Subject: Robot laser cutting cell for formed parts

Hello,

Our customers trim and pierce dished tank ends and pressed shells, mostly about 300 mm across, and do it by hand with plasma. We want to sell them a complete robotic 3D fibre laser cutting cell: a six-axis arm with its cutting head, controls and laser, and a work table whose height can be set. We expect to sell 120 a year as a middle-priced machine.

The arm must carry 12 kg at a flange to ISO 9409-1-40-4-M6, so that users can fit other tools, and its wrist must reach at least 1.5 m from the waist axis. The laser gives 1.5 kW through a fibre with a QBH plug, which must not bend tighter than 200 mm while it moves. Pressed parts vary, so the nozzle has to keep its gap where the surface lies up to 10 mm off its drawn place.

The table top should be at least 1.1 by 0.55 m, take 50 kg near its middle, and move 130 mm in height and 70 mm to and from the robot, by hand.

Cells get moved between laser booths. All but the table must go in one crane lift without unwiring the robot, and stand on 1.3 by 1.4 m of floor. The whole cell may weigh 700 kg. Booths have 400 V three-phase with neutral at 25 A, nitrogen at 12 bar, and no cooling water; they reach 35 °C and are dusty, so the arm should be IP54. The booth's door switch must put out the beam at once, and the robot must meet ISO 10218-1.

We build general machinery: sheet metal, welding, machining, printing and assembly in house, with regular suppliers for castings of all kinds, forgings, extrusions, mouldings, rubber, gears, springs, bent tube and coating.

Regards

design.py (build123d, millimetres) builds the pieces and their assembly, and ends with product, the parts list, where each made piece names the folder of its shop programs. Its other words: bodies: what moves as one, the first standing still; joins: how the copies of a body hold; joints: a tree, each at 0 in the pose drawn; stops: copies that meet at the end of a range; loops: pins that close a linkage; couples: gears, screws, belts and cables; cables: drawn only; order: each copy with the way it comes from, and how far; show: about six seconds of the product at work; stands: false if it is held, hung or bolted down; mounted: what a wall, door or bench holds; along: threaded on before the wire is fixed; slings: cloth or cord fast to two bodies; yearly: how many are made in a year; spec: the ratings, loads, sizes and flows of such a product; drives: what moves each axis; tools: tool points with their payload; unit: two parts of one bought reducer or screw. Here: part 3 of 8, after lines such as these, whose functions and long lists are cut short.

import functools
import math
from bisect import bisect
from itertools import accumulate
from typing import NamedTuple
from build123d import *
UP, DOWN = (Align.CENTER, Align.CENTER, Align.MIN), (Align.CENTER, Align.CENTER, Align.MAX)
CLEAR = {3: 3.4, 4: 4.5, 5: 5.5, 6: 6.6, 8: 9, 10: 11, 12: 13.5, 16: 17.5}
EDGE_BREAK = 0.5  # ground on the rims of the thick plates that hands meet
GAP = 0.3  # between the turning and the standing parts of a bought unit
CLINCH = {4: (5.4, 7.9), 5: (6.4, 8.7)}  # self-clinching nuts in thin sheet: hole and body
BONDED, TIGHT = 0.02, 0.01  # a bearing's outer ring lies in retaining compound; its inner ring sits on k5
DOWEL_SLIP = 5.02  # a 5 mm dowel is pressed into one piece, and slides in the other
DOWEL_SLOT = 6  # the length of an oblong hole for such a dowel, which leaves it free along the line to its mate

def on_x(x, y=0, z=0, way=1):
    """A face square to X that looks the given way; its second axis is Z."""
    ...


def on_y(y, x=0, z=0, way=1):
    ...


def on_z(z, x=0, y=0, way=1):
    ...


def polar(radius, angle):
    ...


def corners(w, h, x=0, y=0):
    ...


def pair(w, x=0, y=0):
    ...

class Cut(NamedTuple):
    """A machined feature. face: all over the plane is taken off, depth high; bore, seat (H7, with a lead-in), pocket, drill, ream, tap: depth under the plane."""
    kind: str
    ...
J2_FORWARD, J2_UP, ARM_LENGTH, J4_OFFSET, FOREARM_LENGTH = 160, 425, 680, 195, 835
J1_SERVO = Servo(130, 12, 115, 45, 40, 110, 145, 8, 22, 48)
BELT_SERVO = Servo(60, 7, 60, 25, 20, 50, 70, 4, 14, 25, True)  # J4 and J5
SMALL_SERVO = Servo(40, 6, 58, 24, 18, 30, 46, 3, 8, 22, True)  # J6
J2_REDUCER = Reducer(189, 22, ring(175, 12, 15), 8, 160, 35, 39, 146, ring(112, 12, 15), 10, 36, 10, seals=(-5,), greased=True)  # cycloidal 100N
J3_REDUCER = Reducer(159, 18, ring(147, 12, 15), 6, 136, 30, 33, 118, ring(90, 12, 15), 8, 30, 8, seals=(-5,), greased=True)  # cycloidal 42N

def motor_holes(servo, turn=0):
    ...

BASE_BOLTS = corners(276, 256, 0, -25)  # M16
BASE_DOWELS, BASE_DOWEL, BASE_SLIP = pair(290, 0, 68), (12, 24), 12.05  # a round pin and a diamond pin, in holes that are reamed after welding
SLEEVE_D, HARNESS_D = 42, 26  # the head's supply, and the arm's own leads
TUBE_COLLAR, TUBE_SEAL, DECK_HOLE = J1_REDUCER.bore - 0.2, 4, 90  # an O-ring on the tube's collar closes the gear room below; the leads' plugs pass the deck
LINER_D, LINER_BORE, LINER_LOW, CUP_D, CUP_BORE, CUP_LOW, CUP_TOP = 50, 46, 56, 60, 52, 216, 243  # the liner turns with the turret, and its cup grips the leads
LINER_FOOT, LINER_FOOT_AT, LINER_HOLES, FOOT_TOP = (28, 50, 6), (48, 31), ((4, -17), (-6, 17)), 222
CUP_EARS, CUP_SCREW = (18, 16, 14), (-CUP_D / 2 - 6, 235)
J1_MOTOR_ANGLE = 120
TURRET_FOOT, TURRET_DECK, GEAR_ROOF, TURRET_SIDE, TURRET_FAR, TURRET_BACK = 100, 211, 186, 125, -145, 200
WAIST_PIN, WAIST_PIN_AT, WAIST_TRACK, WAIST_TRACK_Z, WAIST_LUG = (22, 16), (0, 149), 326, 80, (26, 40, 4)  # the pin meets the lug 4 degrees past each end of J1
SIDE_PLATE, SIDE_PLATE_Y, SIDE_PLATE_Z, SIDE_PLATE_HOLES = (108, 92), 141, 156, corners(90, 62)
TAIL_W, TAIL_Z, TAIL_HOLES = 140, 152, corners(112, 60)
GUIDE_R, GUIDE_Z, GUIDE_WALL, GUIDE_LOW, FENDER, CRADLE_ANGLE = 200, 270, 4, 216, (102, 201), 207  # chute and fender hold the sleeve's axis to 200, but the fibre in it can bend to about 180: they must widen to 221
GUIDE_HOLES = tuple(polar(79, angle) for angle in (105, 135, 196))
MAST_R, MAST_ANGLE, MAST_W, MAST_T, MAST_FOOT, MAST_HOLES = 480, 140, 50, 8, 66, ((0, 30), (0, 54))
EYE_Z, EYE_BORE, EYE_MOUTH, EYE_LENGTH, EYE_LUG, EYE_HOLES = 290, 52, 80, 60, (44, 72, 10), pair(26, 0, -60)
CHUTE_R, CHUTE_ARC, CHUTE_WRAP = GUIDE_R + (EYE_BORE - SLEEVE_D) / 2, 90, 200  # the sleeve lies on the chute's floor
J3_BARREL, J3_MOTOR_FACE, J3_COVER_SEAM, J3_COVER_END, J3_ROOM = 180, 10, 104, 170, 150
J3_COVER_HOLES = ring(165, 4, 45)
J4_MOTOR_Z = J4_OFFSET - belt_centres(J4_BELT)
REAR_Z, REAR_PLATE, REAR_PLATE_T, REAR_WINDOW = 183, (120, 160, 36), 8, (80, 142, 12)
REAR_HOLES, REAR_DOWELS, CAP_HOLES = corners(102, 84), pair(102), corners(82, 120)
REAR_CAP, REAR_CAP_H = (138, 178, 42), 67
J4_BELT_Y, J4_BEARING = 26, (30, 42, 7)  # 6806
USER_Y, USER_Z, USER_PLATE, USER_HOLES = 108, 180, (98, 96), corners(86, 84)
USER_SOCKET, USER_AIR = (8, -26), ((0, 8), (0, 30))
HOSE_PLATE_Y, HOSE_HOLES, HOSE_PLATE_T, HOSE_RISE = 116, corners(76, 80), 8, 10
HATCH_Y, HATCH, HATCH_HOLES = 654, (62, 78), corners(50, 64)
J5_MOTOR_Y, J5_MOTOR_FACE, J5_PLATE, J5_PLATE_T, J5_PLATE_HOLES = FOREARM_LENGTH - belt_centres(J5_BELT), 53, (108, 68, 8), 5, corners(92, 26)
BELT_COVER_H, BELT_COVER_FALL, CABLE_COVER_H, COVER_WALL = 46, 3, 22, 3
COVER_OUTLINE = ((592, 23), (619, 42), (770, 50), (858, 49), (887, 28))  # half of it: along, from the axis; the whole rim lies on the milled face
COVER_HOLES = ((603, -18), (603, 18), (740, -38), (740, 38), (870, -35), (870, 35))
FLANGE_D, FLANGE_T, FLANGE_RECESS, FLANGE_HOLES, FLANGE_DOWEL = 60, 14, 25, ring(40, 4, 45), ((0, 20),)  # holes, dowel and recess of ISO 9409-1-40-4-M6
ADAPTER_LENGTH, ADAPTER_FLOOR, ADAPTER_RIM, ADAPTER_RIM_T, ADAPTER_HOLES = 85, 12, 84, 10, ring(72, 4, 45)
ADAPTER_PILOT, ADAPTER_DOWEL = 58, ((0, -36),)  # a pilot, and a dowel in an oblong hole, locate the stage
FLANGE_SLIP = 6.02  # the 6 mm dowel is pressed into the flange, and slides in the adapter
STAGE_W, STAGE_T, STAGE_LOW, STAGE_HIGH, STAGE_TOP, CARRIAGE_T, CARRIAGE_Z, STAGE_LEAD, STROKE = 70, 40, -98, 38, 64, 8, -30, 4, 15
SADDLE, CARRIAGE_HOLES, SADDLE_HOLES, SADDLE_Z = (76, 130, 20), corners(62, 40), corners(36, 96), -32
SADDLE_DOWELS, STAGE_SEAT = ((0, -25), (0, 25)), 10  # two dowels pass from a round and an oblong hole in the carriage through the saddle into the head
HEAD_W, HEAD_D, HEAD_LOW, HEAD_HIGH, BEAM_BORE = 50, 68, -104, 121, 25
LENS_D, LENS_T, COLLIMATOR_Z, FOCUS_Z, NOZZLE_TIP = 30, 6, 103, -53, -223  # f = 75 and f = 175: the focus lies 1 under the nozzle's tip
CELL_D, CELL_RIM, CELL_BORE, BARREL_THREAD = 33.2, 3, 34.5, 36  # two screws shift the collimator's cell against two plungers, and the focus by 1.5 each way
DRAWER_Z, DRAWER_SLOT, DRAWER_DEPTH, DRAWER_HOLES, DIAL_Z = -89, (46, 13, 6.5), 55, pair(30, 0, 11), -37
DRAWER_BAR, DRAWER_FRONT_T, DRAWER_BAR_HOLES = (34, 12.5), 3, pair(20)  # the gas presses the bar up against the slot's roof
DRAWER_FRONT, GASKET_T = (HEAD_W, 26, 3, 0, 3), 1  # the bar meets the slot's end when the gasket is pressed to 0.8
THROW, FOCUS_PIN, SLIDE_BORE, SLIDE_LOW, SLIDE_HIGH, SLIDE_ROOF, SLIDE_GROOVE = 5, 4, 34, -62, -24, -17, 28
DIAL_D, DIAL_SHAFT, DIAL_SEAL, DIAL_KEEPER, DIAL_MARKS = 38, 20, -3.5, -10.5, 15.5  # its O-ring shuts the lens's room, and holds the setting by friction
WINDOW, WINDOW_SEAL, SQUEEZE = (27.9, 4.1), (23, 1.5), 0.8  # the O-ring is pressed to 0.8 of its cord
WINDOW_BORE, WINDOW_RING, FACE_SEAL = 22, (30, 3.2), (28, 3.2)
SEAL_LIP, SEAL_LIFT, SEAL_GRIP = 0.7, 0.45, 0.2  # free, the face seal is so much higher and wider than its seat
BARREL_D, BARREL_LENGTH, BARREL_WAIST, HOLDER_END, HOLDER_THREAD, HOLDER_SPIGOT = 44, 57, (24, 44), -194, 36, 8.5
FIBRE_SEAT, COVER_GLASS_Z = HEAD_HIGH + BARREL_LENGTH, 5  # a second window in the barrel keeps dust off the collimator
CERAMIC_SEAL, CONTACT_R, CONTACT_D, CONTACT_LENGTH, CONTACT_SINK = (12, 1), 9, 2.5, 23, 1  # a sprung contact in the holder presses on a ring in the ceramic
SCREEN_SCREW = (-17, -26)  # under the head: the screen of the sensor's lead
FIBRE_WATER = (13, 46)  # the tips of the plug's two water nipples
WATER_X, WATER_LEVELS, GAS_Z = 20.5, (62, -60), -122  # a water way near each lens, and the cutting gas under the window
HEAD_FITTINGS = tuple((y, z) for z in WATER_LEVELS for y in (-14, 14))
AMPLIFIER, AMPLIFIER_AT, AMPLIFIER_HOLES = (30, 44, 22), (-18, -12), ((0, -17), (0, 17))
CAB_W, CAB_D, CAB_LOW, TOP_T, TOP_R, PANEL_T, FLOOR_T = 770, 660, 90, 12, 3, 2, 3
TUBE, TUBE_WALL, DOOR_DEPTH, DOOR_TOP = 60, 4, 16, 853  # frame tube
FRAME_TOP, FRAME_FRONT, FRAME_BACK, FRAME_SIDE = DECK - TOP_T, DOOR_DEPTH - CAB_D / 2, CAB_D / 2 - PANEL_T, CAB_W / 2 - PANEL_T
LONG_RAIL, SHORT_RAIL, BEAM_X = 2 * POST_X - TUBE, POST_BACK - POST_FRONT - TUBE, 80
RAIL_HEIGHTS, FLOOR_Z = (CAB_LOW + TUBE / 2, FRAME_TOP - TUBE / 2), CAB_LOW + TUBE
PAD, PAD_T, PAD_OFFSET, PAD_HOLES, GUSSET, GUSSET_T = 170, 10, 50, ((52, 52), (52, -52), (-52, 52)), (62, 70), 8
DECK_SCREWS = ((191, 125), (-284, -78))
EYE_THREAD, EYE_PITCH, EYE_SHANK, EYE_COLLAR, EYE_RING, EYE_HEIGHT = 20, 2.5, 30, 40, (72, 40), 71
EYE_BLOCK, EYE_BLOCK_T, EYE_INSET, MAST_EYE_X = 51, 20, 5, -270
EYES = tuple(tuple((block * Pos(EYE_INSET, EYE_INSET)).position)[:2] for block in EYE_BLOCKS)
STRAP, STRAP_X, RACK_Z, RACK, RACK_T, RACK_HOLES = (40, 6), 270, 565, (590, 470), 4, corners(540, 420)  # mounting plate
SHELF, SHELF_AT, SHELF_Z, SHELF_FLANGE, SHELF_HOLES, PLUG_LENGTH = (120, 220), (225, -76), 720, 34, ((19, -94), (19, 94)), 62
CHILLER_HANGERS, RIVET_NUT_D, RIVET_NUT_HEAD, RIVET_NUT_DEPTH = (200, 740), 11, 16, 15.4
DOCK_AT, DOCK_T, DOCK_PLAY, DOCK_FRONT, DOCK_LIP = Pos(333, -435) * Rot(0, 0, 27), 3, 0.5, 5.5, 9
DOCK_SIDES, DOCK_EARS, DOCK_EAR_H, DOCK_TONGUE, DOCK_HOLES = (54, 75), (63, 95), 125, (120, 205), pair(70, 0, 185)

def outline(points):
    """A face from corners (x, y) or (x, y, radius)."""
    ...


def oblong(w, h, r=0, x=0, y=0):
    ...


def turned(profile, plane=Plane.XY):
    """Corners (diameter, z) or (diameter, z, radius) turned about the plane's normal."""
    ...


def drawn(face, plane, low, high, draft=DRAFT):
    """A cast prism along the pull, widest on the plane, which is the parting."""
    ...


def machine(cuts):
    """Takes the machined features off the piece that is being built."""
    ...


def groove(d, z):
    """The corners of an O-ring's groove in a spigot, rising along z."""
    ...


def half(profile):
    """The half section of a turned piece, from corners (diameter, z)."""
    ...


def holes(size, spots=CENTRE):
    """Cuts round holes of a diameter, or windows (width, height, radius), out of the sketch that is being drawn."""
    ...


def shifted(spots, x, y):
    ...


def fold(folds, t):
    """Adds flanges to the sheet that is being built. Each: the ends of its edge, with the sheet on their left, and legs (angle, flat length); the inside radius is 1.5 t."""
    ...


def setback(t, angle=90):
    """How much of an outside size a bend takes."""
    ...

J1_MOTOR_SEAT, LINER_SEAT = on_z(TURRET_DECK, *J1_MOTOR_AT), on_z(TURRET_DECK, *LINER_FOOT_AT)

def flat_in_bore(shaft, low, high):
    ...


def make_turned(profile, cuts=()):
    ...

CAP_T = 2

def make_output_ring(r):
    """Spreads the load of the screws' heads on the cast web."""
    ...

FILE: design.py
def make_shoulder_ring():
    return make_output_ring(J2_REDUCER)


def make_elbow_ring():
    return make_output_ring(J3_REDUCER)


def make_cover_plate(size, screw, spots, ports=()):
    with BuildPart() as plate:
        with BuildSketch():
            RectangleRounded(*size, 5)
            holes(CLEAR[screw], spots)
            for d, places in ports:
                holes(d, places)
        extrude(amount=CAP_T)
    return plate.part


def make_turret_plate():
    return make_cover_plate(SIDE_PLATE, 5, SIDE_PLATE_HOLES)


def make_hatch():
    return make_cover_plate(HATCH, 4, HATCH_HOLES)


def make_user_plate():
    return make_cover_plate(USER_PLATE, 4, USER_HOLES, [(20.4, [USER_SOCKET]), (10.4, USER_AIR)])


LEAD_PORTS, LEAD_PORT_D, LEAD_PLUG = ((-31, 41), (-11, 52), (31, 41), (11, 52)), 14, (12, 30)  # the wrist's leads unplug here; each plug passes the guard tube
TENSION = 2  # the slots let each belt motor slide so far
REAR_PLATE_CUTS = [Cut("bore", on_z(REAR_PLATE_T, 0, J4_OFFSET - REAR_Z), J4_BEARING[1] - 4, REAR_PLATE_T + 0.5), Cut("seat", on_z(REAR_PLATE_T, 0, J4_OFFSET - REAR_Z), J4_BEARING[1] + BONDED, J4_BEARING[2]),
                   Cut("tap", on_z(REAR_PLATE_T), LEAD_PORT_D, REAR_PLATE_T + 3, LEAD_PORTS), Cut("ream", on_z(REAR_PLATE_T), DOWEL_SLIP, REAR_PLATE_T + 1.5, REAR_DOWELS),
                   Cut("tap", on_z(REAR_PLATE_T), 4, REAR_PLATE_T + 2, CAP_HOLES), Cut("drill", on_z(REAR_PLATE_T), CLEAR[5], REAR_PLATE_T + 0.5, REAR_HOLES),
                   Cut("pocket", on_z(REAR_PLATE_T, 0, J4_MOTOR_Z - REAR_Z), (5, 5 + TENSION, 2.2), REAR_PLATE_T + 0.5, motor_holes(BELT_SERVO))]


def make_rear_plate():
    with BuildPart() as plate:
        with BuildSketch():
            RectangleRounded(*REAR_PLATE)
            holes((BELT_SERVO.pilot + 0.6, BELT_SERVO.pilot + 0.6 + TENSION, 30), [(0, J4_MOTOR_Z - REAR_Z)])
        extrude(amount=REAR_PLATE_T)
        machine(REAR_PLATE_CUTS)
    return plate.part


def make_pitch_motor_plate():
    with BuildPart() as plate:
        with BuildSketch():
            RectangleRounded(*J5_PLATE)
            holes(BELT_SERVO.pilot + 0.6)
            holes(CLEAR[4] + 0.5, motor_holes(BELT_SERVO))
            holes((CLEAR[4] + 0.5 + TENSION, CLEAR[4] + 0.5, 3), J5_PLATE_HOLES)
        extrude(amount=J5_PLATE_T)
    return plate.part


HOSE_PLATE, HOSE_TONGUE, HOSE_KNEE, HOSE_BAR, HOSE_CLAMPS = (100, 104), 36, 84, 410, (150, 378)
HOSE_FOLDS = [((-HOSE_TONGUE / 2, -HOSE_KNEE), (HOSE_TONGUE / 2, -HOSE_KNEE), [(HOSE_RISE, HOSE_BAR)])]
HOSE_BAR_TOP = (Pos(0, -HOSE_KNEE, 2.5 * HOSE_PLATE_T) * Rot(-HOSE_RISE, 0, 0) * Pos(0, 0, -1.5 * HOSE_PLATE_T))
CLAMP_HOLES, CLAMP_FOOT, CLAMP_AXIS = ((0, -24), (0, 24)), 6, 33
CLAMP_WIDTH, CLAMP_EAR, CLAMP_SLIT, CLAMP_SCREWS = 26, 9, 2, pair(66)  # one screw holds the cap on its heel; the other draws the slit shut, and pinches the sleeve
CLAMP_SPLIT = on_z(CLAMP_AXIS - CLAMP_SLIT / 2)
HOSE_PLATE_CUTS = [Cut("drill", on_z(HOSE_PLATE_T), CLEAR[6], HOSE_PLATE_T + 1, HOSE_HOLES),
                   *(Cut("tap", Plane(HOSE_BAR_TOP * Pos(0, -along, 0)), 5, HOSE_PLATE_T + 2, CLAMP_HOLES) for along in HOSE_CLAMPS)]


def make_hose_bracket():
    w, h = HOSE_PLATE[0] / 2, HOSE_PLATE[1] / 2
    with BuildPart() as bracket:
        with BuildSketch():
            add(outline([(-w, h, 6), (-w, -h, 6), (-HOSE_TONGUE / 2, -h - 8, 6), (-HOSE_TONGUE / 2, -HOSE_KNEE), (HOSE_TONGUE / 2, -HOSE_KNEE), (HOSE_TONGUE / 2, -h - 8, 6), (w, -h, 6), (w, h, 6)]))
        extrude(amount=HOSE_PLATE_T)
        fold(HOSE_FOLDS, HOSE_PLATE_T)
        machine(HOSE_PLATE_CUTS)
    return bracket.part


def clamp_half(x, y, side):
    """Adds half a ring with two ears to the sketch that is being drawn."""
    with BuildSketch(mode=Mode.PRIVATE) as shell:
        Circle(SLEEVE_D / 2 + 7)
        RectangleRounded(SLEEVE_D + 40, 2 * CLAMP_EAR + 2 * (side < 0), 3)
        holes(SLEEVE_D)
        with Locations((0, side * (SLEEVE_D + CLAMP_SLIT) / 2)):
            Rectangle(3 * SLEEVE_D, SLEEVE_D, mode=Mode.INTERSECT)
    add(Pos(x, y) * shell.sketch)


def make_clamp_cap():
    with BuildPart() as cap:
        with BuildSketch(Plane.XZ):
            clamp_half(0, 0, 1)
            with Locations(CLAMP_SCREWS[0]):  # the heel
                Rectangle(16, CLAMP_SLIT)
        extrude(amount=CLAMP_WIDTH / 2, both=True)
        machine([Cut("drill", on_z(CLAMP_EAR), CLEAR[5], CLAMP_EAR + CLAMP_SLIT, CLAMP_SCREWS)])
    return cap.part


def make_hose_clamp():
    """A cradle for the sleeve, which runs along y, on a foot."""
    with BuildPart() as clamp:
        with BuildSketch():
            RectangleRounded(30, 62, 5)
            holes(CLEAR[5], CLAMP_HOLES)
        extrude(amount=CLAMP_FOOT)
        with BuildSketch(Plane.XZ):
            clamp_half(0, CLAMP_AXIS, -1)
            Rectangle(30, CLAMP_AXIS - SLEEVE_D / 2 - 1, align=(Align.CENTER, Align.MIN))
        extrude(amount=CLAMP_WIDTH / 2, both=True)
        machine([Cut("drill", CLAMP_SPLIT, 6, CLAMP_EAR, CLAMP_SCREWS)])
    return clamp.part


ARM_SLEEVE, ARM_HARNESS = (-24, CLAMP_AXIS), (-86, 20)  # behind the lower arm


def make_arm_clamp():
    """A cradle for the sleeve, and an open ring that the arm's harness is pushed into."""
    with BuildPart() as clamp:
        with BuildSketch():
            RectangleRounded(30, 62, 5)
            holes(CLEAR[5], CLAMP_HOLES)
        extrude(amount=CLAMP_FOOT)
        with BuildSketch(Plane.XZ):
            add(outline([(ARM_HARNESS[0], CLAMP_FOOT), (-40, 0), (15, 0), (15, 26), (ARM_HARNESS[0], 26)]))
            clamp_half(*ARM_SLEEVE, -1)
            with Locations(ARM_HARNESS):
                Circle(HARNESS_D / 2 + 6)
            holes(SLEEVE_D, [ARM_SLEEVE])
            holes(HARNESS_D + 0.5, [ARM_HARNESS])
            holes((24, HARNESS_D - 3, 1), [(ARM_HARNESS[0] - 12, ARM_HARNESS[1])])
        extrude(amount=CLAMP_WIDTH / 2, both=True)
        machine([Cut("drill", CLAMP_SPLIT, 6, CLAMP_EAR, shifted(CLAMP_SCREWS, ARM_SLEEVE[0], 0))])
    return clamp.part


CRADLE = Rot(0, 0, CRADLE_ANGLE) * Pos(GUIDE_R, 0, GUIDE_Z - CLAMP_AXIS)


def make_turret_guide():
    """About the waist motor's axis: a web on three feet, a fender with a ledge for the sleeve, and a cradle."""
    face, ledge = GUIDE_R - SLEEVE_D / 2, GUIDE_Z - SLEEVE_D / 2
    back, rim, top = face - GUIDE_WALL, GUIDE_R + 18, GUIDE_Z + 34
    with BuildPart() as guide:
        with BuildSketch(Plane(Rot(0, 0, FENDER[0]) * Plane.XZ.location)):
            add(outline([(70, GUIDE_LOW), (face, GUIDE_LOW), (face, ledge - GUIDE_WALL, 8), (rim, ledge - GUIDE_WALL, 1.5), (rim, ledge, 1.5), (face, ledge, 12), (face, top, 1.5), (back, top, 1.5),
                         (back, FOOT_TOP, 8), (70, FOOT_TOP)]))
        revolve(axis=Axis.Z, revolution_arc=FENDER[1] - FENDER[0])
        with BuildSketch(on_z(GUIDE_LOW)):
            Polygon(polar(95, FENDER[1] - 8), polar(face - 1, FENDER[1] - 8), polar(rim, CRADLE_ANGLE - 5), polar(rim, CRADLE_ANGLE + 5), polar(back, CRADLE_ANGLE + 7), align=None)
        extrude(amount=FOOT_TOP - GUIDE_LOW)
        with Locations(*[(*spot, TURRET_DECK) for spot in GUIDE_HOLES]):
            Cylinder(7, FOOT_TOP - TURRET_DECK, align=UP)
        with BuildSketch(Plane(CRADLE * Plane.XZ.location)):
            clamp_half(0, CLAMP_AXIS, -1)
            add(outline([(-15, GUIDE_LOW + 1 + CLAMP_AXIS - GUIDE_Z), (15, GUIDE_LOW + 1 + CLAMP_AXIS - GUIDE_Z), (15, CLAMP_AXIS - SLEEVE_D / 2 - 1), (-15, CLAMP_AXIS - SLEEVE_D / 2 - 1)]))
        extrude(amount=CLAMP_WIDTH / 2, both=True)
        machine([Cut("pocket", Plane(Rot(0, 0, J1_MOTOR_ANGLE) * Pos(0, 0, top)), (J1_SERVO.flange + 3, J1_SERVO.flange + 3, 12), top - TURRET_DECK),
                 Cut("drill", on_z(FOOT_TOP), CLEAR[5], FOOT_TOP - TURRET_DECK, GUIDE_HOLES), Cut("drill", Plane(CRADLE * CLAMP_SPLIT.location), 6, CLAMP_EAR, CLAMP_SCREWS)])
    return guide.part


MAST_TOP = EYE_Z - EYE_MOUTH / 2 - 6
MAST_FOLDS = [((-MAST_W / 2, setback(MAST_T)), (MAST_W / 2, setback(MAST_T)), [(90, MAST_TOP - setback(MAST_T))])]
MAST_FACE = on_y(MAST_T, 0, EYE_Z)
MAST_CUTS = [Cut("tap", MAST_FACE, 5, MAST_T + 2, EYE_HOLES), Cut("drill", on_z(0, way=-1), CLEAR[8], MAST_T + 2, tuple((u, -v) for u, v in MAST_HOLES))]


def make_mast():
    """Its foot points along y, at the waist."""
    with BuildPart() as mast:
        with BuildSketch():
            add(outline([(-MAST_W / 2, setback(MAST_T)), (MAST_W / 2, setback(MAST_T)), (MAST_W / 2, MAST_FOOT, 8), (-MAST_W / 2, MAST_FOOT, 8)]))
        extrude(amount=MAST_T)
        fold(MAST_FOLDS, MAST_T)
        machine(MAST_CUTS)
    return mast.part


def make_sleeve_eye():
    """The sleeve slides up an open chute and through a ring whose mouth flares; both end in a blunt lip."""
    end, wall, lip, bend = EYE_LENGTH / 2, 4, 3, Axis((0, -CHUTE_R, 0), (-1, 0, 0))
    with BuildPart() as eye:
        with BuildSketch():
            SlotArc(Edge.make_circle((EYE_BORE + wall) / 2, start_angle=270 - CHUTE_WRAP / 2, end_angle=270 + CHUTE_WRAP / 2), wall)
        revolve(axis=bend, revolution_arc=CHUTE_ARC)
        fillet(eye.faces().sort_by(Axis.Y)[0].edges(), lip / 2)
        with BuildSketch():
            with Locations((0, -EYE_LUG[1] / 2)):
                RectangleRounded(*EYE_LUG[:2], 6)
            holes(EYE_BORE + wall)
            holes(CLEAR[5], EYE_HOLES)
        extrude(amount=EYE_LUG[2])
        with BuildSketch(Plane.XZ):
            with BuildLine():
                for out, z in ((0, end), (wall, end - lip)):
                    TangentArc((EYE_BORE / 2 + out, 0), (EYE_MOUTH / 2 + out, z), tangent=(0, 1))
                Line((EYE_BORE / 2, 0), (EYE_BORE / 2 + wall, 0))
                Polyline((EYE_MOUTH / 2, end), (EYE_MOUTH / 2 + wall, end), (EYE_MOUTH / 2 + wall, end - lip))
            make_face()
        revolve(axis=Axis.Z)
    return eye.part


def make_waist_liner():
    """It keeps the leads off the standing tube. A screw draws its slit cup shut on their grommet."""
    ear_y, ear_z = CUP_SCREW
    with BuildPart() as liner:
        revolve(half([(0, LINER_LOW), (LINER_D, LINER_LOW), (LINER_D, CUP_LOW), (CUP_D, CUP_LOW), (CUP_D, CUP_TOP), (0, CUP_TOP)]), Axis.Z)
        with BuildSketch(LINER_SEAT):
            RectangleRounded(*LINER_FOOT)
        extrude(amount=CUP_LOW - TURRET_DECK)
        with BuildSketch(on_z(CUP_LOW)):
            add(oblong(*LINER_FOOT, *LINER_FOOT_AT))
            Polygon((0, -20), (LINER_FOOT_AT[0], LINER_FOOT_AT[1] - LINER_FOOT[1] / 2 + 2), LINER_FOOT_AT, (LINER_FOOT_AT[0] - 12, LINER_FOOT_AT[1] + 10), (0, 24), align=None)
        extrude(amount=FOOT_TOP - CUP_LOW)
        with Locations((0, ear_y + 2, ear_z)):
            Box(*CUP_EARS)
        revolve(half([(0, LINER_LOW), (LINER_BORE + 2, LINER_LOW), (LINER_BORE, LINER_LOW + 4), (LINER_BORE, CUP_LOW + 3), (CUP_BORE, CUP_LOW + 3), (CUP_BORE, CUP_TOP), (0, CUP_TOP)]), Axis.Z, mode=Mode.SUBTRACT)
        with Locations((0, -CUP_D / 2 - 8, FOOT_TOP + 2)):
            Box(CLAMP_SLIT, CUP_D, CUP_TOP - FOOT_TOP, align=UP, mode=Mode.SUBTRACT)
            Box(2 * CUP_D, CUP_D, 1.5, align=UP, mode=Mode.SUBTRACT)
        machine([Cut("drill", LINER_SEAT.offset(FOOT_TOP - TURRET_DECK), CLEAR[5], FOOT_TOP - TURRET_DECK, LINER_HOLES), Cut("drill", on_x(CUP_EARS[0] / 2, *CUP_SCREW), CLEAR[4], CUP_EARS[0])])
    return liner.part


SCREW_WELL = 9  # across, round the head of each cover screw


def screw_flutes(spots, turns, height, wall=0):
    """Grooves that lead down a cover's side to its screws; with wall, what stands round them inside."""
    groove = oblong(40 + 2 * wall, SCREW_WELL + 2 * wall, SCREW_WELL / 2 - 0.1 + wall, 20 - SCREW_WELL / 2)
    return [drawn(groove, Plane(Pos(*spot, COVER_WALL - wall) * Rot(0, 0, turn)), 0, height + wall, -1) for spot, turn in zip(spots, turns)]


def cover_holes(spots, seat=0):
    return [Cut("drill", on_z(seat + COVER_WALL), CLEAR[4] + 0.3, COVER_WALL, spots)]


def cover_room(room, bosses):
    """The room in a cover, rounded by half a wall where the bosses of its screws meet the shell."""
    with BuildPart() as hollow:
        add(room)
        add(bosses, mode=Mode.SUBTRACT)
        fillet([edge for edge in new_edges(room, *bosses, combined=hollow.part) if edge.center().Z > 1], COVER_WALL / 2)
    return hollow.part


def make_fluted_cover(skin, room, spots, turns):
    height = skin.bounding_box().max.Z
    with BuildPart() as cover:
        add(skin)
        add(screw_flutes(spots, turns, height), mode=Mode.SUBTRACT)
        add(cover_room(room, screw_flutes(spots, turns, height, COVER_WALL)), mode=Mode.SUBTRACT)
        machine(cover_holes(spots))
    return cover.part


def make_motor_cover():
    length, d = J3_COVER_END - J3_COVER_SEAM, J3_BARREL - 3
    skin, room = (turned([(0, 0), (d - 2 * wall, 0), (d - 14 - 2 * wall, length - wall, 24 - wall), (0, length - wall)]) for wall in (0, COVER_WALL))
    return make_fluted_cover(skin, room, J3_COVER_HOLES, (45, 135, 225, 315))


def domed(rim, height, taper, radius, wall, fall=0):
    """fall: its top slopes down toward +x by so many degrees."""
    with BuildPart() as body:
        extrude(Face(rim.outer_wire().offset_2d(-wall)) if wall else rim, amount=height - wall + 2 * fall, dir=(0, 0, 1), taper=taper)
        if fall:
            split(bisect_by=Plane(Pos(0, 0, height - wall) * Rot(0, fall, 0)), keep=Keep.BOTTOM)
        fillet(body.faces().sort_by(Axis.Z)[-1].edges(), radius - wall)
    return body.part


def make_rear_cap():
    """Stands on the elbow's rear face; the wells of its screws reach down to the rear plate."""
    skin, room = (domed(oblong(*REAR_CAP), REAR_CAP_H, 2, 36, wall) for wall in (0, COVER_WALL))

    def wells(wall):
        d, floor = SCREW_WELL + 2 * wall, REAR_PLATE_T + COVER_WALL - wall
        return [turned([(0, floor), (d, floor), (d + 2, REAR_CAP_H), (0, REAR_CAP_H)], on_z(0, *spot)) for spot in CAP_HOLES]

    with BuildPart() as cap:
        add(skin)
        add(wells(0), mode=Mode.SUBTRACT)
        add(cover_room(room, wells(COVER_WALL)), mode=Mode.SUBTRACT)
        machine(cover_holes(CAP_HOLES, REAR_PLATE_T))
    return cap.part


SIDE_COVER_HOLES = tuple((FOREARM_LENGTH - a, u) for a, u in COVER_HOLES)


def make_side_cover(height, fall=0):
    rim = outline([(FOREARM_LENGTH - a, side * u, 22) for side in (1, -1) for a, u in COVER_OUTLINE[::side]])
    return make_fluted_cover(*(domed(rim, height, 4, 8, wall, fall) for wall in (0, COVER_WALL)), SIDE_COVER_HOLES, (-45, 45, -90, 90, -135, 135))


def make_belt_cover():
    return make_side_cover(BELT_COVER_H, BELT_COVER_FALL)


def make_cable_cover():
    return make_side_cover(CABLE_COVER_H)


def legs_along(points, t):
    """The legs of a strip whose outside runs clockwise through the points; the first side is its flat."""
    sides = [Vector(*b) - Vector(*a) for a, b in zip(points, points[1:])]
    angles = [math.degrees(math.atan2(b.cross(a).Z, a.dot(b))) for a, b in zip(sides, sides[1:])]
    backs = [setback(t, angle) if angle > 0 else 0.6 * setback(t, -angle) for angle in angles] + [0]
    return [(angle, side.length - near - far) for angle, side, near, far in zip(angles, sides[1:], backs, backs[1:])]


# the box behind the turret: from its front face and the middle of its screws
TAIL_TOP, TAIL_UNDER, TAIL_LOW, TAIL_LEG, TAIL_END, TAIL_HALF = 70, -50, -136, 62, 176, TAIL_W / 2 - PANEL_T
TAIL_BACK = ((0, TAIL_TOP), (TAIL_END, TAIL_TOP), (TAIL_END, 20), (140, -32), (130, TAIL_LOW))
HOOD_HOLES, HOOD_PORT, BATTERY, BATTERY_HOLES = corners(100, 20, 0, 26), (0, 60), (76, 48, 40), pair(56)
TAIL_FLAT = corners(2 * TAIL_HALF - 1, TAIL_TOP - PANEL_T - TAIL_UNDER - 2 * setback(PANEL_T), 0, (TAIL_TOP - PANEL_T + TAIL_UNDER) / 2)
TAIL_FOLDS = [(*TAIL_FLAT[2:], [(90, 40)]), (*TAIL_FLAT[:2], legs_along(((0, 0), (0, TAIL_UNDER), (-TAIL_LEG, TAIL_UNDER), (-TAIL_LEG, TAIL_LOW)), PANEL_T))]
TAIL_CUTS = [Cut("drill", Plane((0, TAIL_TOP - PANEL_T, 0), x_dir=(1, 0, 0), z_dir=(0, 1, 0)), CLINCH[4][0], PANEL_T + 1, tuple((u, -v) for u, v in HOOD_HOLES))]
HOOD_FLAT = corners(2 * TAIL_HALF, TAIL_END - setback(PANEL_T), 0, (TAIL_END - setback(PANEL_T)) / 2)
HOOD_FOLDS = [(*HOOD_FLAT[2:], legs_along((*TAIL_BACK, (TAIL_LEG + PANEL_T + 1, TAIL_LOW)), PANEL_T))]


def make_tail_plate():
    with BuildPart() as plate:
        with BuildSketch():
            add(outline(TAIL_FLAT))
            holes(CLEAR[5], TAIL_HOLES)
            holes(CLEAR[4], BATTERY_HOLES)
        extrude(amount=PANEL_T)
        fold(TAIL_FOLDS, PANEL_T)
        machine(TAIL_CUTS)
    return plate.part


def make_tail_hood():
    """Built upside down."""
    with BuildPart() as hood:
        with BuildSketch():
            add(outline(HOOD_FLAT))
            holes(CLEAR[4] + 0.5, HOOD_HOLES)
            holes(12, [HOOD_PORT])
        extrude(amount=PANEL_T)
        fold(HOOD_FOLDS, PANEL_T)
    return hood.part


def make_tail_cheek():
    rim = [TAIL_BACK[0], *((*corner, 2.5 * PANEL_T) for corner in TAIL_BACK[1:]), (TAIL_LEG, TAIL_LOW), (TAIL_LEG, TAIL_UNDER, 1.5 * PANEL_T), (0, TAIL_UNDER, 2.5 * PANEL_T)]
    with BuildPart() as cheek:
        extrude(outline(rim), amount=PANEL_T)
    return cheek.part


def make_battery():
    with BuildPart() as box:
        Box(*BATTERY, align=DOWN)
        fillet(box.edges().filter_by(Axis.Z), 5)
        machine([Cut("drill", on_z(0), 4, 9, BATTERY_HOLES)])
    return box.part


def make_grommet(d, length, leads):
    """A rubber plug with a flange on z = 0 and a hole (x, y, diameter) for each lead."""
    return make_turned([(0, -length), (d - 2, -length), (d, 1 - length), (d, 0), (d + 8, 0), (d + 8, 3, 2), (0, 3)], [Cut("drill", on_z(3, x, y), size, length + 3) for x, y, size in leads])


def make_sheet_grommet(d, leads, t=PANEL_T, lip=0.7):
    """Its groove takes the sheet; the lip springs out behind it."""
    return make_turned([(0, -t - 3), (d - 1, -t - 3), (d + 2 * lip, -t - 0.5), (d + 2 * lip, -t), (d, -t), (d, 0), (d + 8, 0), (d + 8, 3, 2), (0, 3)],
                       [Cut("drill", on_z(3, x, y), size, t + 6) for x, y, size in leads])


def make_buffer():
    """The lower arm would meet it about 10 degrees past the end of its range."""
    with BuildPart() as buffer:
        revolve(half([(0, -16), (8, -16), (8, 0), (40, 0), (40, 14), (46, 26, 6), (42, 46, 14), (0, 46)]), Axis.Z)
    return buffer.part


def make_waist_pin():
    d, length = WAIST_PIN
    return make_turned([(0, -20), (11, -20), (12, -19.5), (12, 0), (d, 0), (d, length, 2), (0, length)])


def make_bulkhead(thread, flats, height, d, bore, shank=10):
    """A gland, socket, fitting or switch head: hexagon or collar on the panel, nose in front, thread behind."""
    with BuildPart() as body:
        revolve(half([(bore, -shank), (thread, -shank), (thread, 0), (d, 0), (d, height, d * 0.16), (bore, height)]), Axis.Z)
        with BuildSketch():
            RegularPolygon(flats / 2, 6, major_radius=False)
            holes(d - 1)
        extrude(amount=min(5, height / 3))
    return body.part


# ================================================================ height slide and cutting head
ADAPTER_PROFILE = [(12, -5), (FLANGE_RECESS - 1, -5), (FLANGE_RECESS - 0.02, -4.5), (FLANGE_RECESS - 0.02, 0), (FLANGE_D - 1, 0), (FLANGE_D, 0.5), (FLANGE_D, ADAPTER_LENGTH - ADAPTER_RIM_T),
                   (ADAPTER_RIM, ADAPTER_LENGTH - ADAPTER_RIM_T), (ADAPTER_RIM, ADAPTER_LENGTH), (ADAPTER_PILOT - 0.02, ADAPTER_LENGTH), (ADAPTER_PILOT - 0.02, ADAPTER_LENGTH + 2),
                   (ADAPTER_PILOT - 1, ADAPTER_LENGTH + 2.5), (52, ADAPTER_LENGTH + 2.5), (52, ADAPTER_FLOOR), (12, ADAPTER_FLOOR)]
ADAPTER_CUTS = [Cut("drill", on_z(0, way=-1), CLEAR[6], ADAPTER_FLOOR + 1, FLANGE_HOLES), Cut("ream", on_z(0, way=-1), FLANGE_SLIP, 7, ((0, -FLANGE_DOWEL[0][1]),)),
                Cut("tap", on_z(ADAPTER_LENGTH), 5, ADAPTER_RIM_T + 2, ADAPTER_HOLES), Cut("ream", on_z(ADAPTER_LENGTH), 5, ADAPTER_RIM_T + 2, ADAPTER_DOWEL)]

ADAPTER_VENTS = [Cut("drill", Plane(Rot(0, 0, turn) * on_x(FLANGE_D / 2, 0, 24).location), 4, 7) for turn in range(45, 360, 90)]


def make_adapter():
    return make_turned(ADAPTER_PROFILE, ADAPTER_CUTS + ADAPTER_VENTS)


STAGE_AXIS, STAGE_SCREW, STAGE_CHANNEL, STAGE_END = 22, 10, 36, 16
CARRIAGE_LENGTH = STAGE_HIGH - STAGE_LOW - 2 * STAGE_END - 2 * STROKE - 4
STAGE_MOTOR_FACE = on_y(STAGE_TOP, 0, STAGE_AXIS)
CARRIAGE_FACE = on_z(STAGE_T + CARRIAGE_T, 0, CARRIAGE_Z)


def make_stage_base():
    """A U-shaped rail with a bearing block at each end, a motor bracket, and two limit sensors on its side."""
    middle, length = (STAGE_LOW + STAGE_HIGH) / 2, STAGE_HIGH - STAGE_LOW
    with BuildPart() as base:
        with Locations((0, middle)):
            Box(STAGE_W, length, STAGE_T, align=UP)
        with Locations((0, (STAGE_HIGH + STAGE_TOP) / 2, STAGE_AXIS)):
            Box(44, STAGE_TOP - STAGE_HIGH, 42)
        with Locations((0, middle, 10)):
            Box(STAGE_CHANNEL, length - 2 * STAGE_END, STAGE_T, align=UP, mode=Mode.SUBTRACT)
        with Locations(*[(STAGE_W / 2 + 3, y, 14) for y in (0, -42)]):
            Box(6, 9, 26)
        with Locations(*[on_x(STAGE_W / 2, y, 22) for y in (27, -65, -83)]):  # screw heads
            Cylinder(2.8, 1.5, align=UP)
        machine([Cut("drill", STAGE_MOTOR_FACE, STAGE_SCREW + 2 * GAP, STAGE_TOP - STAGE_LOW - 4), Cut("drill", STAGE_MOTOR_FACE, 20, STAGE_TOP - STAGE_HIGH),
                 Cut("drill", STAGE_MOTOR_FACE, SMALL_SERVO.pilot, 3), Cut("drill", STAGE_MOTOR_FACE, 3, 8, motor_holes(SMALL_SERVO)),
                 Cut("drill", on_z(0, way=-1), ADAPTER_PILOT, 3),
                 Cut("drill", on_z(STAGE_T), CLEAR[5], STAGE_T, ADAPTER_HOLES), Cut("drill", on_z(STAGE_T), 9.5, STAGE_T - STAGE_SEAT, ADAPTER_HOLES)])
        with BuildSketch(), Locations(*ADAPTER_DOWEL):
            SlotOverall(DOWEL_SLOT, DOWEL_SLIP, rotation=90)
        extrude(amount=8, mode=Mode.SUBTRACT)
    return base.part


def make_stage_screw():
    """The ball screw with its coupling, along z from the motor's flange."""
    end, hub = STAGE_TOP - STAGE_LOW - 4 - GAP, STAGE_TOP - STAGE_HIGH - GAP
    with BuildPart() as screw:
        revolve(half([(SMALL_SERVO.shaft, 8), (19, 8), (19, hub), (STAGE_SCREW, hub), (STAGE_SCREW, end), (0, end), (0, SMALL_SERVO.reach + 1), (SMALL_SERVO.shaft, SMALL_SERVO.reach + 1)]), Axis.Z)
        flat_in_bore(SMALL_SERVO.shaft, 8.5, SMALL_SERVO.reach + 1)
    return screw.part


def make_stage_carriage():
    with BuildPart() as carriage:
        with Locations((0, CARRIAGE_Z, STAGE_T + GAP)):
            Box(STAGE_W + 2, CARRIAGE_LENGTH, CARRIAGE_T - GAP, align=UP)
            Box(STAGE_CHANNEL - 0.2, CARRIAGE_LENGTH, STAGE_T - 10, align=DOWN)
        machine([Cut("drill", on_y(STAGE_HIGH, 0, STAGE_AXIS), STAGE_SCREW + 0.2, STAGE_HIGH - STAGE_LOW), Cut("drill", CARRIAGE_FACE, 4, CARRIAGE_T - GAP, CARRIAGE_HOLES),
                 Cut("drill", CARRIAGE_FACE, DOWEL_SLIP, 7, SADDLE_DOWELS[:1]), Cut("drill", on_z(STAGE_T + CARRIAGE_T), 9.5, CARRIAGE_T, ADAPTER_HOLES[2:])])
        with BuildSketch(CARRIAGE_FACE), Locations(SADDLE_DOWELS[1]):
            SlotOverall(DOWEL_SLOT, DOWEL_SLIP, rotation=90)
        extrude(amount=-7, mode=Mode.SUBTRACT)
    return carriage.part


SADDLE_CUTS = [Cut("sink", on_z(SADDLE[2], 0, CARRIAGE_Z - SADDLE_Z), 8, 6, CARRIAGE_HOLES), Cut("drill", on_z(SADDLE[2], 0, CARRIAGE_Z - SADDLE_Z), CLEAR[4], SADDLE[2] + 1, CARRIAGE_HOLES),
               Cut("sink", on_z(0, way=-1), 9.5, 8, SADDLE_HOLES), Cut("drill", on_z(0, way=-1), CLEAR[5], SADDLE[2] + 1, SADDLE_HOLES),
               Cut("ream", on_z(SADDLE[2], 0, CARRIAGE_Z - SADDLE_Z), 5, SADDLE[2] + 1, SADDLE_DOWELS)]


def make_saddle():
    with BuildPart() as saddle:
        Box(*SADDLE, align=UP)
        machine(SADDLE_CUTS)
    return saddle.part


HEAD_FRONT, HEAD_SIDE, HEAD_FAR = -HEAD_D / 2, on_x(HEAD_W / 2), on_x(-HEAD_W / 2, *AMPLIFIER_AT, -1)
WATER_WAYS = tuple((0, z) for z in WATER_LEVELS)
CELL_Z, CELL_FLOOR = COLLIMATOR_Z + LENS_T / 2, COLLIMATOR_Z - CELL_RIM
CENTRING = [side(way * HEAD_W / 2, 0, CELL_Z, way) for side, way in ((on_x, 1), (on_y, -1), (on_x, -1), (on_y, 1))]  # two screws, two plungers
DIAL_FACE, KEEPER_SEAT = on_y(HEAD_FRONT, 0, DIAL_Z, -1), on_x(-HEAD_W / 2, HEAD_FRONT - DIAL_KEEPER, DIAL_Z, -1)

HEAD_CUTS = [
    Cut("drill", on_z(HEAD_HIGH), BEAM_BORE, (HEAD_HIGH - HEAD_LOW) / 2), Cut("tap", on_z(HEAD_HIGH), BARREL_THREAD, 9), Cut("bore", on_z(HEAD_HIGH), CELL_BORE, HEAD_HIGH - CELL_FLOOR),
    Cut("drill", on_z(HEAD_LOW, way=-1), BEAM_BORE, (HEAD_HIGH - HEAD_LOW) / 2 + 2), Cut("tap", on_z(HEAD_LOW, way=-1), HOLDER_THREAD, 12),
    Cut("seat", on_z(HEAD_LOW, way=-1), SLIDE_BORE, SLIDE_ROOF - HEAD_LOW), Cut("tap", on_z(HEAD_LOW, way=-1), 3, 5, ((SCREEN_SCREW[0], -SCREEN_SCREW[1]),)),
    Cut("pocket", on_y(HEAD_FRONT, 0, DRAWER_Z, -1), DRAWER_SLOT, DRAWER_DEPTH), Cut("tap", on_y(HEAD_FRONT, 0, DRAWER_Z, -1), 3, 8, DRAWER_HOLES),
    Cut("seat", DIAL_FACE, DIAL_SHAFT, HEAD_D / 2 - 10), Cut("drill", DIAL_FACE, 2, 0.5, ((0, DIAL_D / 2 + 3),)), Cut("tap", KEEPER_SEAT, 4, 19),
    Cut("tap", on_y(HEAD_D / 2, 0, SADDLE_Z), 5, 10, SADDLE_HOLES), Cut("tap", HEAD_SIDE, 5, 6, HEAD_FITTINGS), Cut("tap", HEAD_FAR, 3, 7, AMPLIFIER_HOLES),
    Cut("drill", on_y(HEAD_FRONT, WATER_X, 0, -1), 4.2, 49, WATER_WAYS), Cut("tap", on_y(HEAD_FRONT, WATER_X, 0, -1), 5, 8, WATER_WAYS),
    *(Cut("sink", plane.offset((HEAD_D - HEAD_W) / 2), 11, (HEAD_D - HEAD_W) / 2) for plane in CENTRING[1::2]), *(Cut("tap", plane, 4, 10) for plane in CENTRING),
    Cut("ream", on_y(HEAD_D / 2, 0, CARRIAGE_Z), DOWEL_SLIP, 7, SADDLE_DOWELS)]


def make_head_body():
    with BuildPart() as body:
        with Locations((0, 0, HEAD_LOW)):
            Box(HEAD_W, HEAD_D, HEAD_HIGH - HEAD_LOW, align=UP)
        machine(HEAD_CUTS)
    return body.part


RELIEF, BARREL_RELIEF = 1.5, 2.5  # at the end of a fine thread
BARREL_SPIGOT = HEAD_HIGH - COLLIMATOR_Z - LENS_T - CELL_RIM - 0.1  # the cell slides under it
GLASS_LEDGE = COVER_GLASS_Z + WINDOW[1]
BARREL_PROFILE = [(WINDOW_RING[0], -BARREL_SPIGOT), (CELL_D, -BARREL_SPIGOT), (BARREL_THREAD, -7.5), (BARREL_THREAD, -BARREL_RELIEF), (BARREL_THREAD - 2.2, -BARREL_RELIEF), (BARREL_THREAD - 2.2, 0),
                  (BARREL_D - 1, 0), (BARREL_D, 0.5), (BARREL_D, BARREL_WAIST[0]), (BARREL_D - 2, BARREL_WAIST[0]), (BARREL_D - 2, BARREL_WAIST[1]), (BARREL_D, BARREL_WAIST[1]),
                  (BARREL_D, BARREL_LENGTH - 1), (BARREL_D - 2, BARREL_LENGTH), (24, BARREL_LENGTH), (24, BARREL_LENGTH - 15), (23, BARREL_LENGTH - 15), (23, GLASS_LEDGE),
                  (WINDOW_RING[0] - 1, GLASS_LEDGE), (WINDOW_RING[0] - 1, COVER_GLASS_Z + 1), (WINDOW_RING[0], COVER_GLASS_Z + 1)]
HOLDER_LENGTH = HEAD_LOW - HOLDER_END
HOLDER_PROFILE = [(12, 0), (23, 0), (24, 0.5), (24, 8 - RELIEF), (22.6, 8 - RELIEF), (22.6, 8), (25, 8), (30, HOLDER_LENGTH - 40), (41, HOLDER_LENGTH - 40), (42, HOLDER_LENGTH - 39.5), (42, HOLDER_LENGTH),
                  (HOLDER_THREAD - 2.2, HOLDER_LENGTH), (HOLDER_THREAD - 2.2, HOLDER_LENGTH + BARREL_RELIEF), (HOLDER_THREAD, HOLDER_LENGTH + BARREL_RELIEF),
                  (HOLDER_THREAD, HOLDER_LENGTH + HOLDER_SPIGOT - 0.5), (HOLDER_THREAD - 1, HOLDER_LENGTH + HOLDER_SPIGOT), (22, HOLDER_LENGTH + HOLDER_SPIGOT), (22, HOLDER_LENGTH - 30), (12, HOLDER_LENGTH - 45)]
GAS_PORT = on_x(20, 0, GAS_Z - HOLDER_END)
HOLDER_CUTS = [Cut("sink", GAS_PORT.offset(1), 12, 1), Cut("tap", GAS_PORT, 5, 11)]
CONTACT_CUTS = [Cut("ream", on_z(0, -CONTACT_R, 0, -1), CONTACT_D, CONTACT_LENGTH + 1), Cut("drill", on_x(-14, 0, CONTACT_LENGTH - 2, -1), 2.5, 14 - CONTACT_R)]
CERAMIC_T, RING_NUT_D, RING_NUT_FLATS = 5, 30, 27
RING_NUT_PROFILE = [(17, -CERAMIC_T - 2), (RING_NUT_D - 2, -CERAMIC_T - 2), (RING_NUT_D, -CERAMIC_T - 1), (RING_NUT_D, 4.5), (RING_NUT_D - 1, 5), (24, 5), (24, -1.5), (23, -1.5), (23, -CERAMIC_T), (17, -CERAMIC_T)]
RING_NUT_CUTS = [Cut("face", on_x(way * RING_NUT_FLATS / 2, 0, -1, way), (28, 22, 5), 2) for way in (1, -1)]
NOZZLE_SEAT = HOLDER_END - CERAMIC_T - 6
NOZZLE_LENGTH = NOZZLE_SEAT - NOZZLE_TIP
NOZZLE_PROFILE = [(1.5, 0), (3, 0), (15, NOZZLE_LENGTH - 4), (15, NOZZLE_LENGTH), (9.8, NOZZLE_LENGTH), (9.8, NOZZLE_LENGTH + RELIEF), (11, NOZZLE_LENGTH + RELIEF),
                  (11, NOZZLE_LENGTH + 7.4), (9.8, NOZZLE_LENGTH + 8), (5, NOZZLE_LENGTH + 8), (5, 5), (1.5, 4.4)]
DIAL_END, DIAL_STEM = HEAD_FRONT + SLIDE_BORE / 2 + 0.2, DIAL_SHAFT - 0.08  # its hard anodising takes up half of that play
DIAL_PROFILE = [(0, DIAL_END), (DIAL_SHAFT - 1, DIAL_END), (DIAL_STEM, DIAL_END + 0.5), (DIAL_STEM, DIAL_KEEPER - 2.1), (DIAL_SHAFT - 3, DIAL_KEEPER - 2.1), (DIAL_SHAFT - 3, DIAL_KEEPER + 2.1),
                (DIAL_STEM, DIAL_KEEPER + 2.1), *groove(DIAL_STEM, DIAL_SEAL), (DIAL_STEM, 0.1), (DIAL_D, 0.1), (DIAL_D, 6), (DIAL_D - 2, 7), (24, 7), (22, 10), (0, 10)]
DIAL_CUTS = [Cut("ream", on_z(DIAL_END, THROW, 0, -1), FOCUS_PIN, 7.5),
             Cut("drill", on_z(7), 1.5, 0.5, tuple(polar(DIAL_MARKS, 90 - math.degrees(math.asin(k / THROW))) for k in range(-THROW, THROW + 1)))]  # a mark for each mm of focus
SLIDE_D = SLIDE_BORE - 0.05
SLIDE_PROFILE = [(32, SLIDE_LOW), (SLIDE_D, SLIDE_LOW), (SLIDE_D, DIAL_Z - FOCUS_PIN / 2 - 0.02), (SLIDE_GROOVE, DIAL_Z - FOCUS_PIN / 2 - 0.02), (SLIDE_GROOVE, DIAL_Z + FOCUS_PIN / 2 + 0.02),
                 (SLIDE_D, DIAL_Z + FOCUS_PIN / 2 + 0.02), (SLIDE_D, SLIDE_HIGH - 0.5), (SLIDE_D - 1, SLIDE_HIGH), (BEAM_BORE, SLIDE_HIGH), (BEAM_BORE, FOCUS_Z + LENS_T), (LENS_D + 0.1, FOCUS_Z + LENS_T),
                 (LENS_D + 0.1, FOCUS_Z), (31, FOCUS_Z), (31, FOCUS_Z - 3), (32, FOCUS_Z - 3)]


def make_collimator_barrel():
    return make_turned(BARREL_PROFILE)


def make_nozzle_holder():
    return make_turned(HOLDER_PROFILE, HOLDER_CUTS + CONTACT_CUTS)


def make_ring_nut():
    """Knurled, with two flats for a spanner."""
    return make_turned(RING_NUT_PROFILE, RING_NUT_CUTS)


def make_nozzle():
    return make_turned(NOZZLE_PROFILE)


def make_focus_knob():
    """Its rim is knurled. A set screw runs in the wider groove, and keeps it in."""
    return make_turned(DIAL_PROFILE, DIAL_CUTS)


def make_lens_slide():
    return make_turned(SLIDE_PROFILE)


def make_lens():
    with BuildPart() as lens:
        with BuildSketch(Plane.XZ):
            with BuildLine():
                Polyline((0, LENS_T + 1.5), (0, 0), (LENS_D / 2, 0), (LENS_D / 2, LENS_T), (12, LENS_T))
                TangentArc((0, LENS_T + 1.5), (12, LENS_T), tangent=(1, 0))
            make_face()
        revolve(axis=Axis.Z)
    return lens.part


def make_lens_cell():
    top = LENS_T + CELL_RIM
    return make_turned([(26, -CELL_RIM), (CELL_D, -CELL_RIM), (CELL_D, top), (26, top), (26, LENS_T), (LENS_D, LENS_T), (LENS_D, 0), (26, 0)])


def make_plunger():
    """Its ball, pressed half way in, ends on z = 0."""
    return make_turned([(0, 0), (1, 0), (2.4, 0.6), (4, 0.6), (4, 9.6), (0, 9.6)])


def make_lens_ring():
    return make_turned([(26, 0), (LENS_D - 0.2, 0), (LENS_D - 0.2, -4), (32, -4), (32, -8.5), (26, -8.5)])


def make_ceramic_insert():
    """The nozzle's thread, joined by a spoke to the contact ring."""
    with BuildPart() as insert:
        revolve(half([(11, -CERAMIC_T - 6), (13, -CERAMIC_T - 6), (13, -2), (11, -2)]), Axis.Z)
        with BuildSketch(on_z(-CONTACT_SINK)):
            Circle(CONTACT_R + 0.8)
            holes(2 * CONTACT_R - 1.6)
        extrude(amount=-2.5)
        with Locations((CONTACT_R - 1.5, 0, -3)):
            Box(3, 2, 1)
    return insert.part


def make_ceramic_ring():
    bore, cord = CERAMIC_SEAL
    with BuildPart() as ceramic:
        revolve(half([(9, 0), (bore - 0.2, 0), (bore - 0.2, -SQUEEZE * cord), (bore + 2.6 * cord, -SQUEEZE * cord), (bore + 2.6 * cord, 0),
                      (2 * CONTACT_R - 2, 0), (2 * CONTACT_R - 2, -CONTACT_SINK), (2 * CONTACT_R + 2, -CONTACT_SINK), (2 * CONTACT_R + 2, 0),
                      (22.8, 0), (22.8, -CERAMIC_T), (16.6, -CERAMIC_T), (16.6, -CERAMIC_T - 6), (11, -CERAMIC_T - 6), (11, -2), (9, -2)]), Axis.Z)
        add(make_ceramic_insert(), mode=Mode.SUBTRACT)
    return ceramic.part


def make_sensor_contact():
    """In its insulating sleeve; the tip is pressed half way in."""
    return make_turned([(0, -CONTACT_SINK), (1, -CONTACT_SINK), (1, 0.2), (CONTACT_D, 0.2), (CONTACT_D, CONTACT_LENGTH), (0, CONTACT_LENGTH)])


def make_fibre_plug():
    """The beam starts behind its quartz block, 2 above the seat, at the collimator's focus."""
    out, tip = FIBRE_WATER
    with BuildPart() as plug:
        revolve(half([(0, -13), (24, -13), (24, 0), (34, 0), (34, 10), (28, 12), (28, 22), (16, 24), (16, 76), (10, 82), (0, 82)]), Axis.Z)
        with Locations((0, 0, tip - 16)):
            Box(2 * out + 8, 9, 8)
        with Locations((-out, 0, tip), (out, 0, tip)):
            Cylinder(3.5, 14, align=DOWN)
    return plug.part


DRAWER_OUT, DRAWER_LIFT = SQUEEZE * GASKET_T, (DRAWER_SLOT[1] - DRAWER_BAR[1]) / 2
DRAWER_LENGTH = DRAWER_DEPTH + DRAWER_OUT
SEAL_FACE = HEAD_LOW + HOLDER_SPIGOT  # the top of the nozzle holder
WINDOW_LEDGE = WINDOW_RING[1] + WINDOW[1]
WINDOW_Z = DRAWER_Z + DRAWER_SLOT[1] / 2 - WINDOW_LEDGE
DRAWER_OVER, DRAWER_UNDER = (on_y(way * DRAWER_BAR[1] / 2, 0, DRAWER_DEPTH + HEAD_FRONT, way) for way in (1, -1))
DRAWER_CUTS = [Cut("bore", DRAWER_OVER, WINDOW_BORE, DRAWER_BAR[1] + 0.5), Cut("bore", DRAWER_OVER, WINDOW_SEAL[0] + 2 * WINDOW_SEAL[1], WINDOW_LEDGE + SQUEEZE * WINDOW_SEAL[1]),
               Cut("bore", DRAWER_OVER, WINDOW[0] + 0.2, WINDOW_LEDGE), Cut("tap", DRAWER_OVER, WINDOW_RING[0], WINDOW_RING[1] + 0.5),
               Cut("bore", DRAWER_UNDER, FACE_SEAL[0], FACE_SEAL[1] - 2 * DRAWER_LIFT), Cut("tap", on_z(DRAWER_LENGTH), 3, 7, DRAWER_BAR_HOLES)]


def make_window_drawer():
    """The window lies on a ledge and an O-ring, under a screwed ring; the face seal is pressed in from below."""
    return make_bar(DRAWER_BAR, DRAWER_LENGTH, DRAWER_CUTS)


def make_face_seal():
    """A C that is open to the gas, drawn free. Its bevelled lip rides into the slot and onto the nozzle holder, which is flush with the slot's floor."""
    d, height, low = FACE_SEAL[0] + SEAL_GRIP, FACE_SEAL[1], -SEAL_LIFT
    return make_turned([(WINDOW_BORE, low), (d - 3, low), (d, 0.5), (d, height), (WINDOW_BORE, height), (WINDOW_BORE, height - SEAL_LIP), (d - 2 * SEAL_LIP, height - SEAL_LIP),
                        (d - 2 * SEAL_LIP, 0.9), (d - 3.4, low + SEAL_LIP), (WINDOW_BORE, low + SEAL_LIP)])


def make_drawer_front():
    with BuildPart() as front:
        with BuildSketch():
            add(oblong(*DRAWER_FRONT))
            holes(CLEAR[3], DRAWER_HOLES + shifted(DRAWER_BAR_HOLES, 0, DRAWER_LIFT))
        extrude(amount=DRAWER_FRONT_T)
    return front.part


def make_drawer_gasket():
    with BuildPart() as gasket:
        with BuildSketch():
            add(oblong(*DRAWER_FRONT))
            holes(CLEAR[3], DRAWER_HOLES)
            holes((DRAWER_BAR[0] + 1, DRAWER_BAR[1] + 0.5, 0.5), [(0, DRAWER_LIFT)])
        extrude(amount=GASKET_T)
    return gasket.part


def make_window():
    with BuildPart() as window:
        Cylinder(WINDOW[0] / 2, WINDOW[1], align=UP)
    return window.part


def make_elbow_fitting():
    with BuildPart() as fitting:
        revolve(half([(0, -4), (5, -4), (5, 0), (10, 0), (10, 16, 3), (0, 16)]), Axis.Z)
        with Locations(on_y(0, 0, 10)):
            Cylinder(4.8, 16, align=UP)
        machine([Cut("drill", on_z(11), 2.5, 15), Cut("drill", on_y(16, 0, 10), 4, 17)])
    return fitting.part


def make_amplifier():
    with BuildPart() as box:
        Box(*AMPLIFIER, align=UP)
        fillet(box.edges().filter_by(Axis.Z), 2)
        machine([Cut("drill", on_z(AMPLIFIER[2]), CLEAR[3], AMPLIFIER[2], AMPLIFIER_HOLES), Cut("drill", on_z(AMPLIFIER[2]), 6.5, AMPLIFIER[2] - 5, AMPLIFIER_HOLES)])
    return box.part


def make_terminal_plug():
    with BuildPart() as plug:
        Box(34, 30, 16)
        with Locations(*[(5.08 * k, 8, 8) for k in (-2.5, -1.5, -0.5, 0.5, 1.5, 2.5)]):
            Cylinder(1.7, 6, mode=Mode.SUBTRACT)
        with Locations((0, -11, 7)):
            Box(36, 10, 6, mode=Mode.SUBTRACT)
    return plug.part


# ================================================================ cabinet
def make_tube(length, cuts=(), size=TUBE, wall=TUBE_WALL):
    with BuildPart() as tube:
        with BuildSketch():
            RectangleRounded(size, size, 1.5 * wall)
            holes((size - 2 * wall, size - 2 * wall, wall / 2))
        extrude(amount=length)
        machine(cuts)
    return tube.part


POST_LENGTH = FRAME_TOP - PAD_T
REAR_POST_CUTS = [Cut("drill", on_y(TUBE / 2), RIVET_NUT_D, TUBE_WALL + 3, tuple((0, z - PAD_T) for z in CHILLER_HANGERS))]


def make_front_post():
    return make_tube(POST_LENGTH)


def make_rear_post():
    return make_tube(POST_LENGTH, REAR_POST_CUTS)


def make_rivet_nut():
    """Its head lies in a hole of the rear panel; the collar that it folds behind the post's wall is left off."""
    return make_turned([(9, PANEL_T), (RIVET_NUT_HEAD, PANEL_T), (RIVET_NUT_HEAD, 0), (RIVET_NUT_D, 0), (RIVET_NUT_D, -RIVET_NUT_DEPTH), (8, -RIVET_NUT_DEPTH), (8, 8 - RIVET_NUT_DEPTH), (9, 8 - RIVET_NUT_DEPTH)])


def make_long_rail():
    return make_tube(LONG_RAIL)


def make_short_rail():
    return make_tube(SHORT_RAIL)


def make_bar(size, length, cuts=()):
    with BuildPart() as bar:
        Box(*size, length, align=UP)
        machine(cuts)
    return bar.part


FASCIA = (DOOR_DEPTH, FRAME_TOP - DOOR_TOP - 2)
STRAP_LOW = FLOOR_Z + FLOOR_T
STRAP_LENGTH = FRAME_TOP - TUBE - STRAP_LOW
STRAP_CUTS = [Cut("tap", on_y(-STRAP[1] / 2, 0, RACK_Z - STRAP_LOW, -1), 6, STRAP[1] + 2, tuple((0, v) for u, v in RACK_HOLES if u > 0))]


def make_fascia():
    return make_bar(FASCIA, CAB_W)


def make_strap():
    return make_bar(STRAP, STRAP_LENGTH, STRAP_CUTS)


MAST_AT = Rot(0, 0, MAST_ANGLE + 90) * Pos(0, -MAST_R)
SHELF_SCREWS = shifted(SHELF_HOLES, SHELF_AT[0] + SHELF[0] / 2, SHELF_AT[1])
TOP_PLATE_CUTS = [Cut("tap", Plane(MAST_AT).offset(TOP_T), 8, TOP_T + 3, MAST_HOLES), Cut("tap", on_z(TOP_T), 6, TOP_T + 2, SHELF_SCREWS + DECK_SCREWS),
                  Cut("tap", Plane(DOCK_AT).offset(TOP_T), 6, TOP_T + 2, DOCK_HOLES)]
DOWEL_CUTS = [Cut("ream", on_z(TOP_T), BASE_SLIP, TOP_T + 2, BASE_DOWELS)]
EYE_CUTS = [Cut("tap", on_z(TOP_T), EYE_THREAD, TOP_T + 2 * EYE_PITCH, EYES)]
EYE_BLOCK_CUTS = [Cut("tap", on_z(EYE_BLOCK_T, EYE_INSET, EYE_INSET), EYE_THREAD, EYE_BLOCK_T + 2 * EYE_PITCH)]


def make_top_plate():
    with BuildPart() as plate:
        with BuildSketch():
            RectangleRounded(CAB_W, CAB_D, TOP_R)
            holes(CLEAR[16], BASE_BOLTS)
            holes(DECK_HOLE)
        extrude(amount=TOP_T)
        chamfer(plate.faces().sort_by(Axis.Z)[-1].outer_wire().edges(), EDGE_BREAK)
        machine(TOP_PLATE_CUTS + DOWEL_CUTS + EYE_CUTS)
    return plate.part
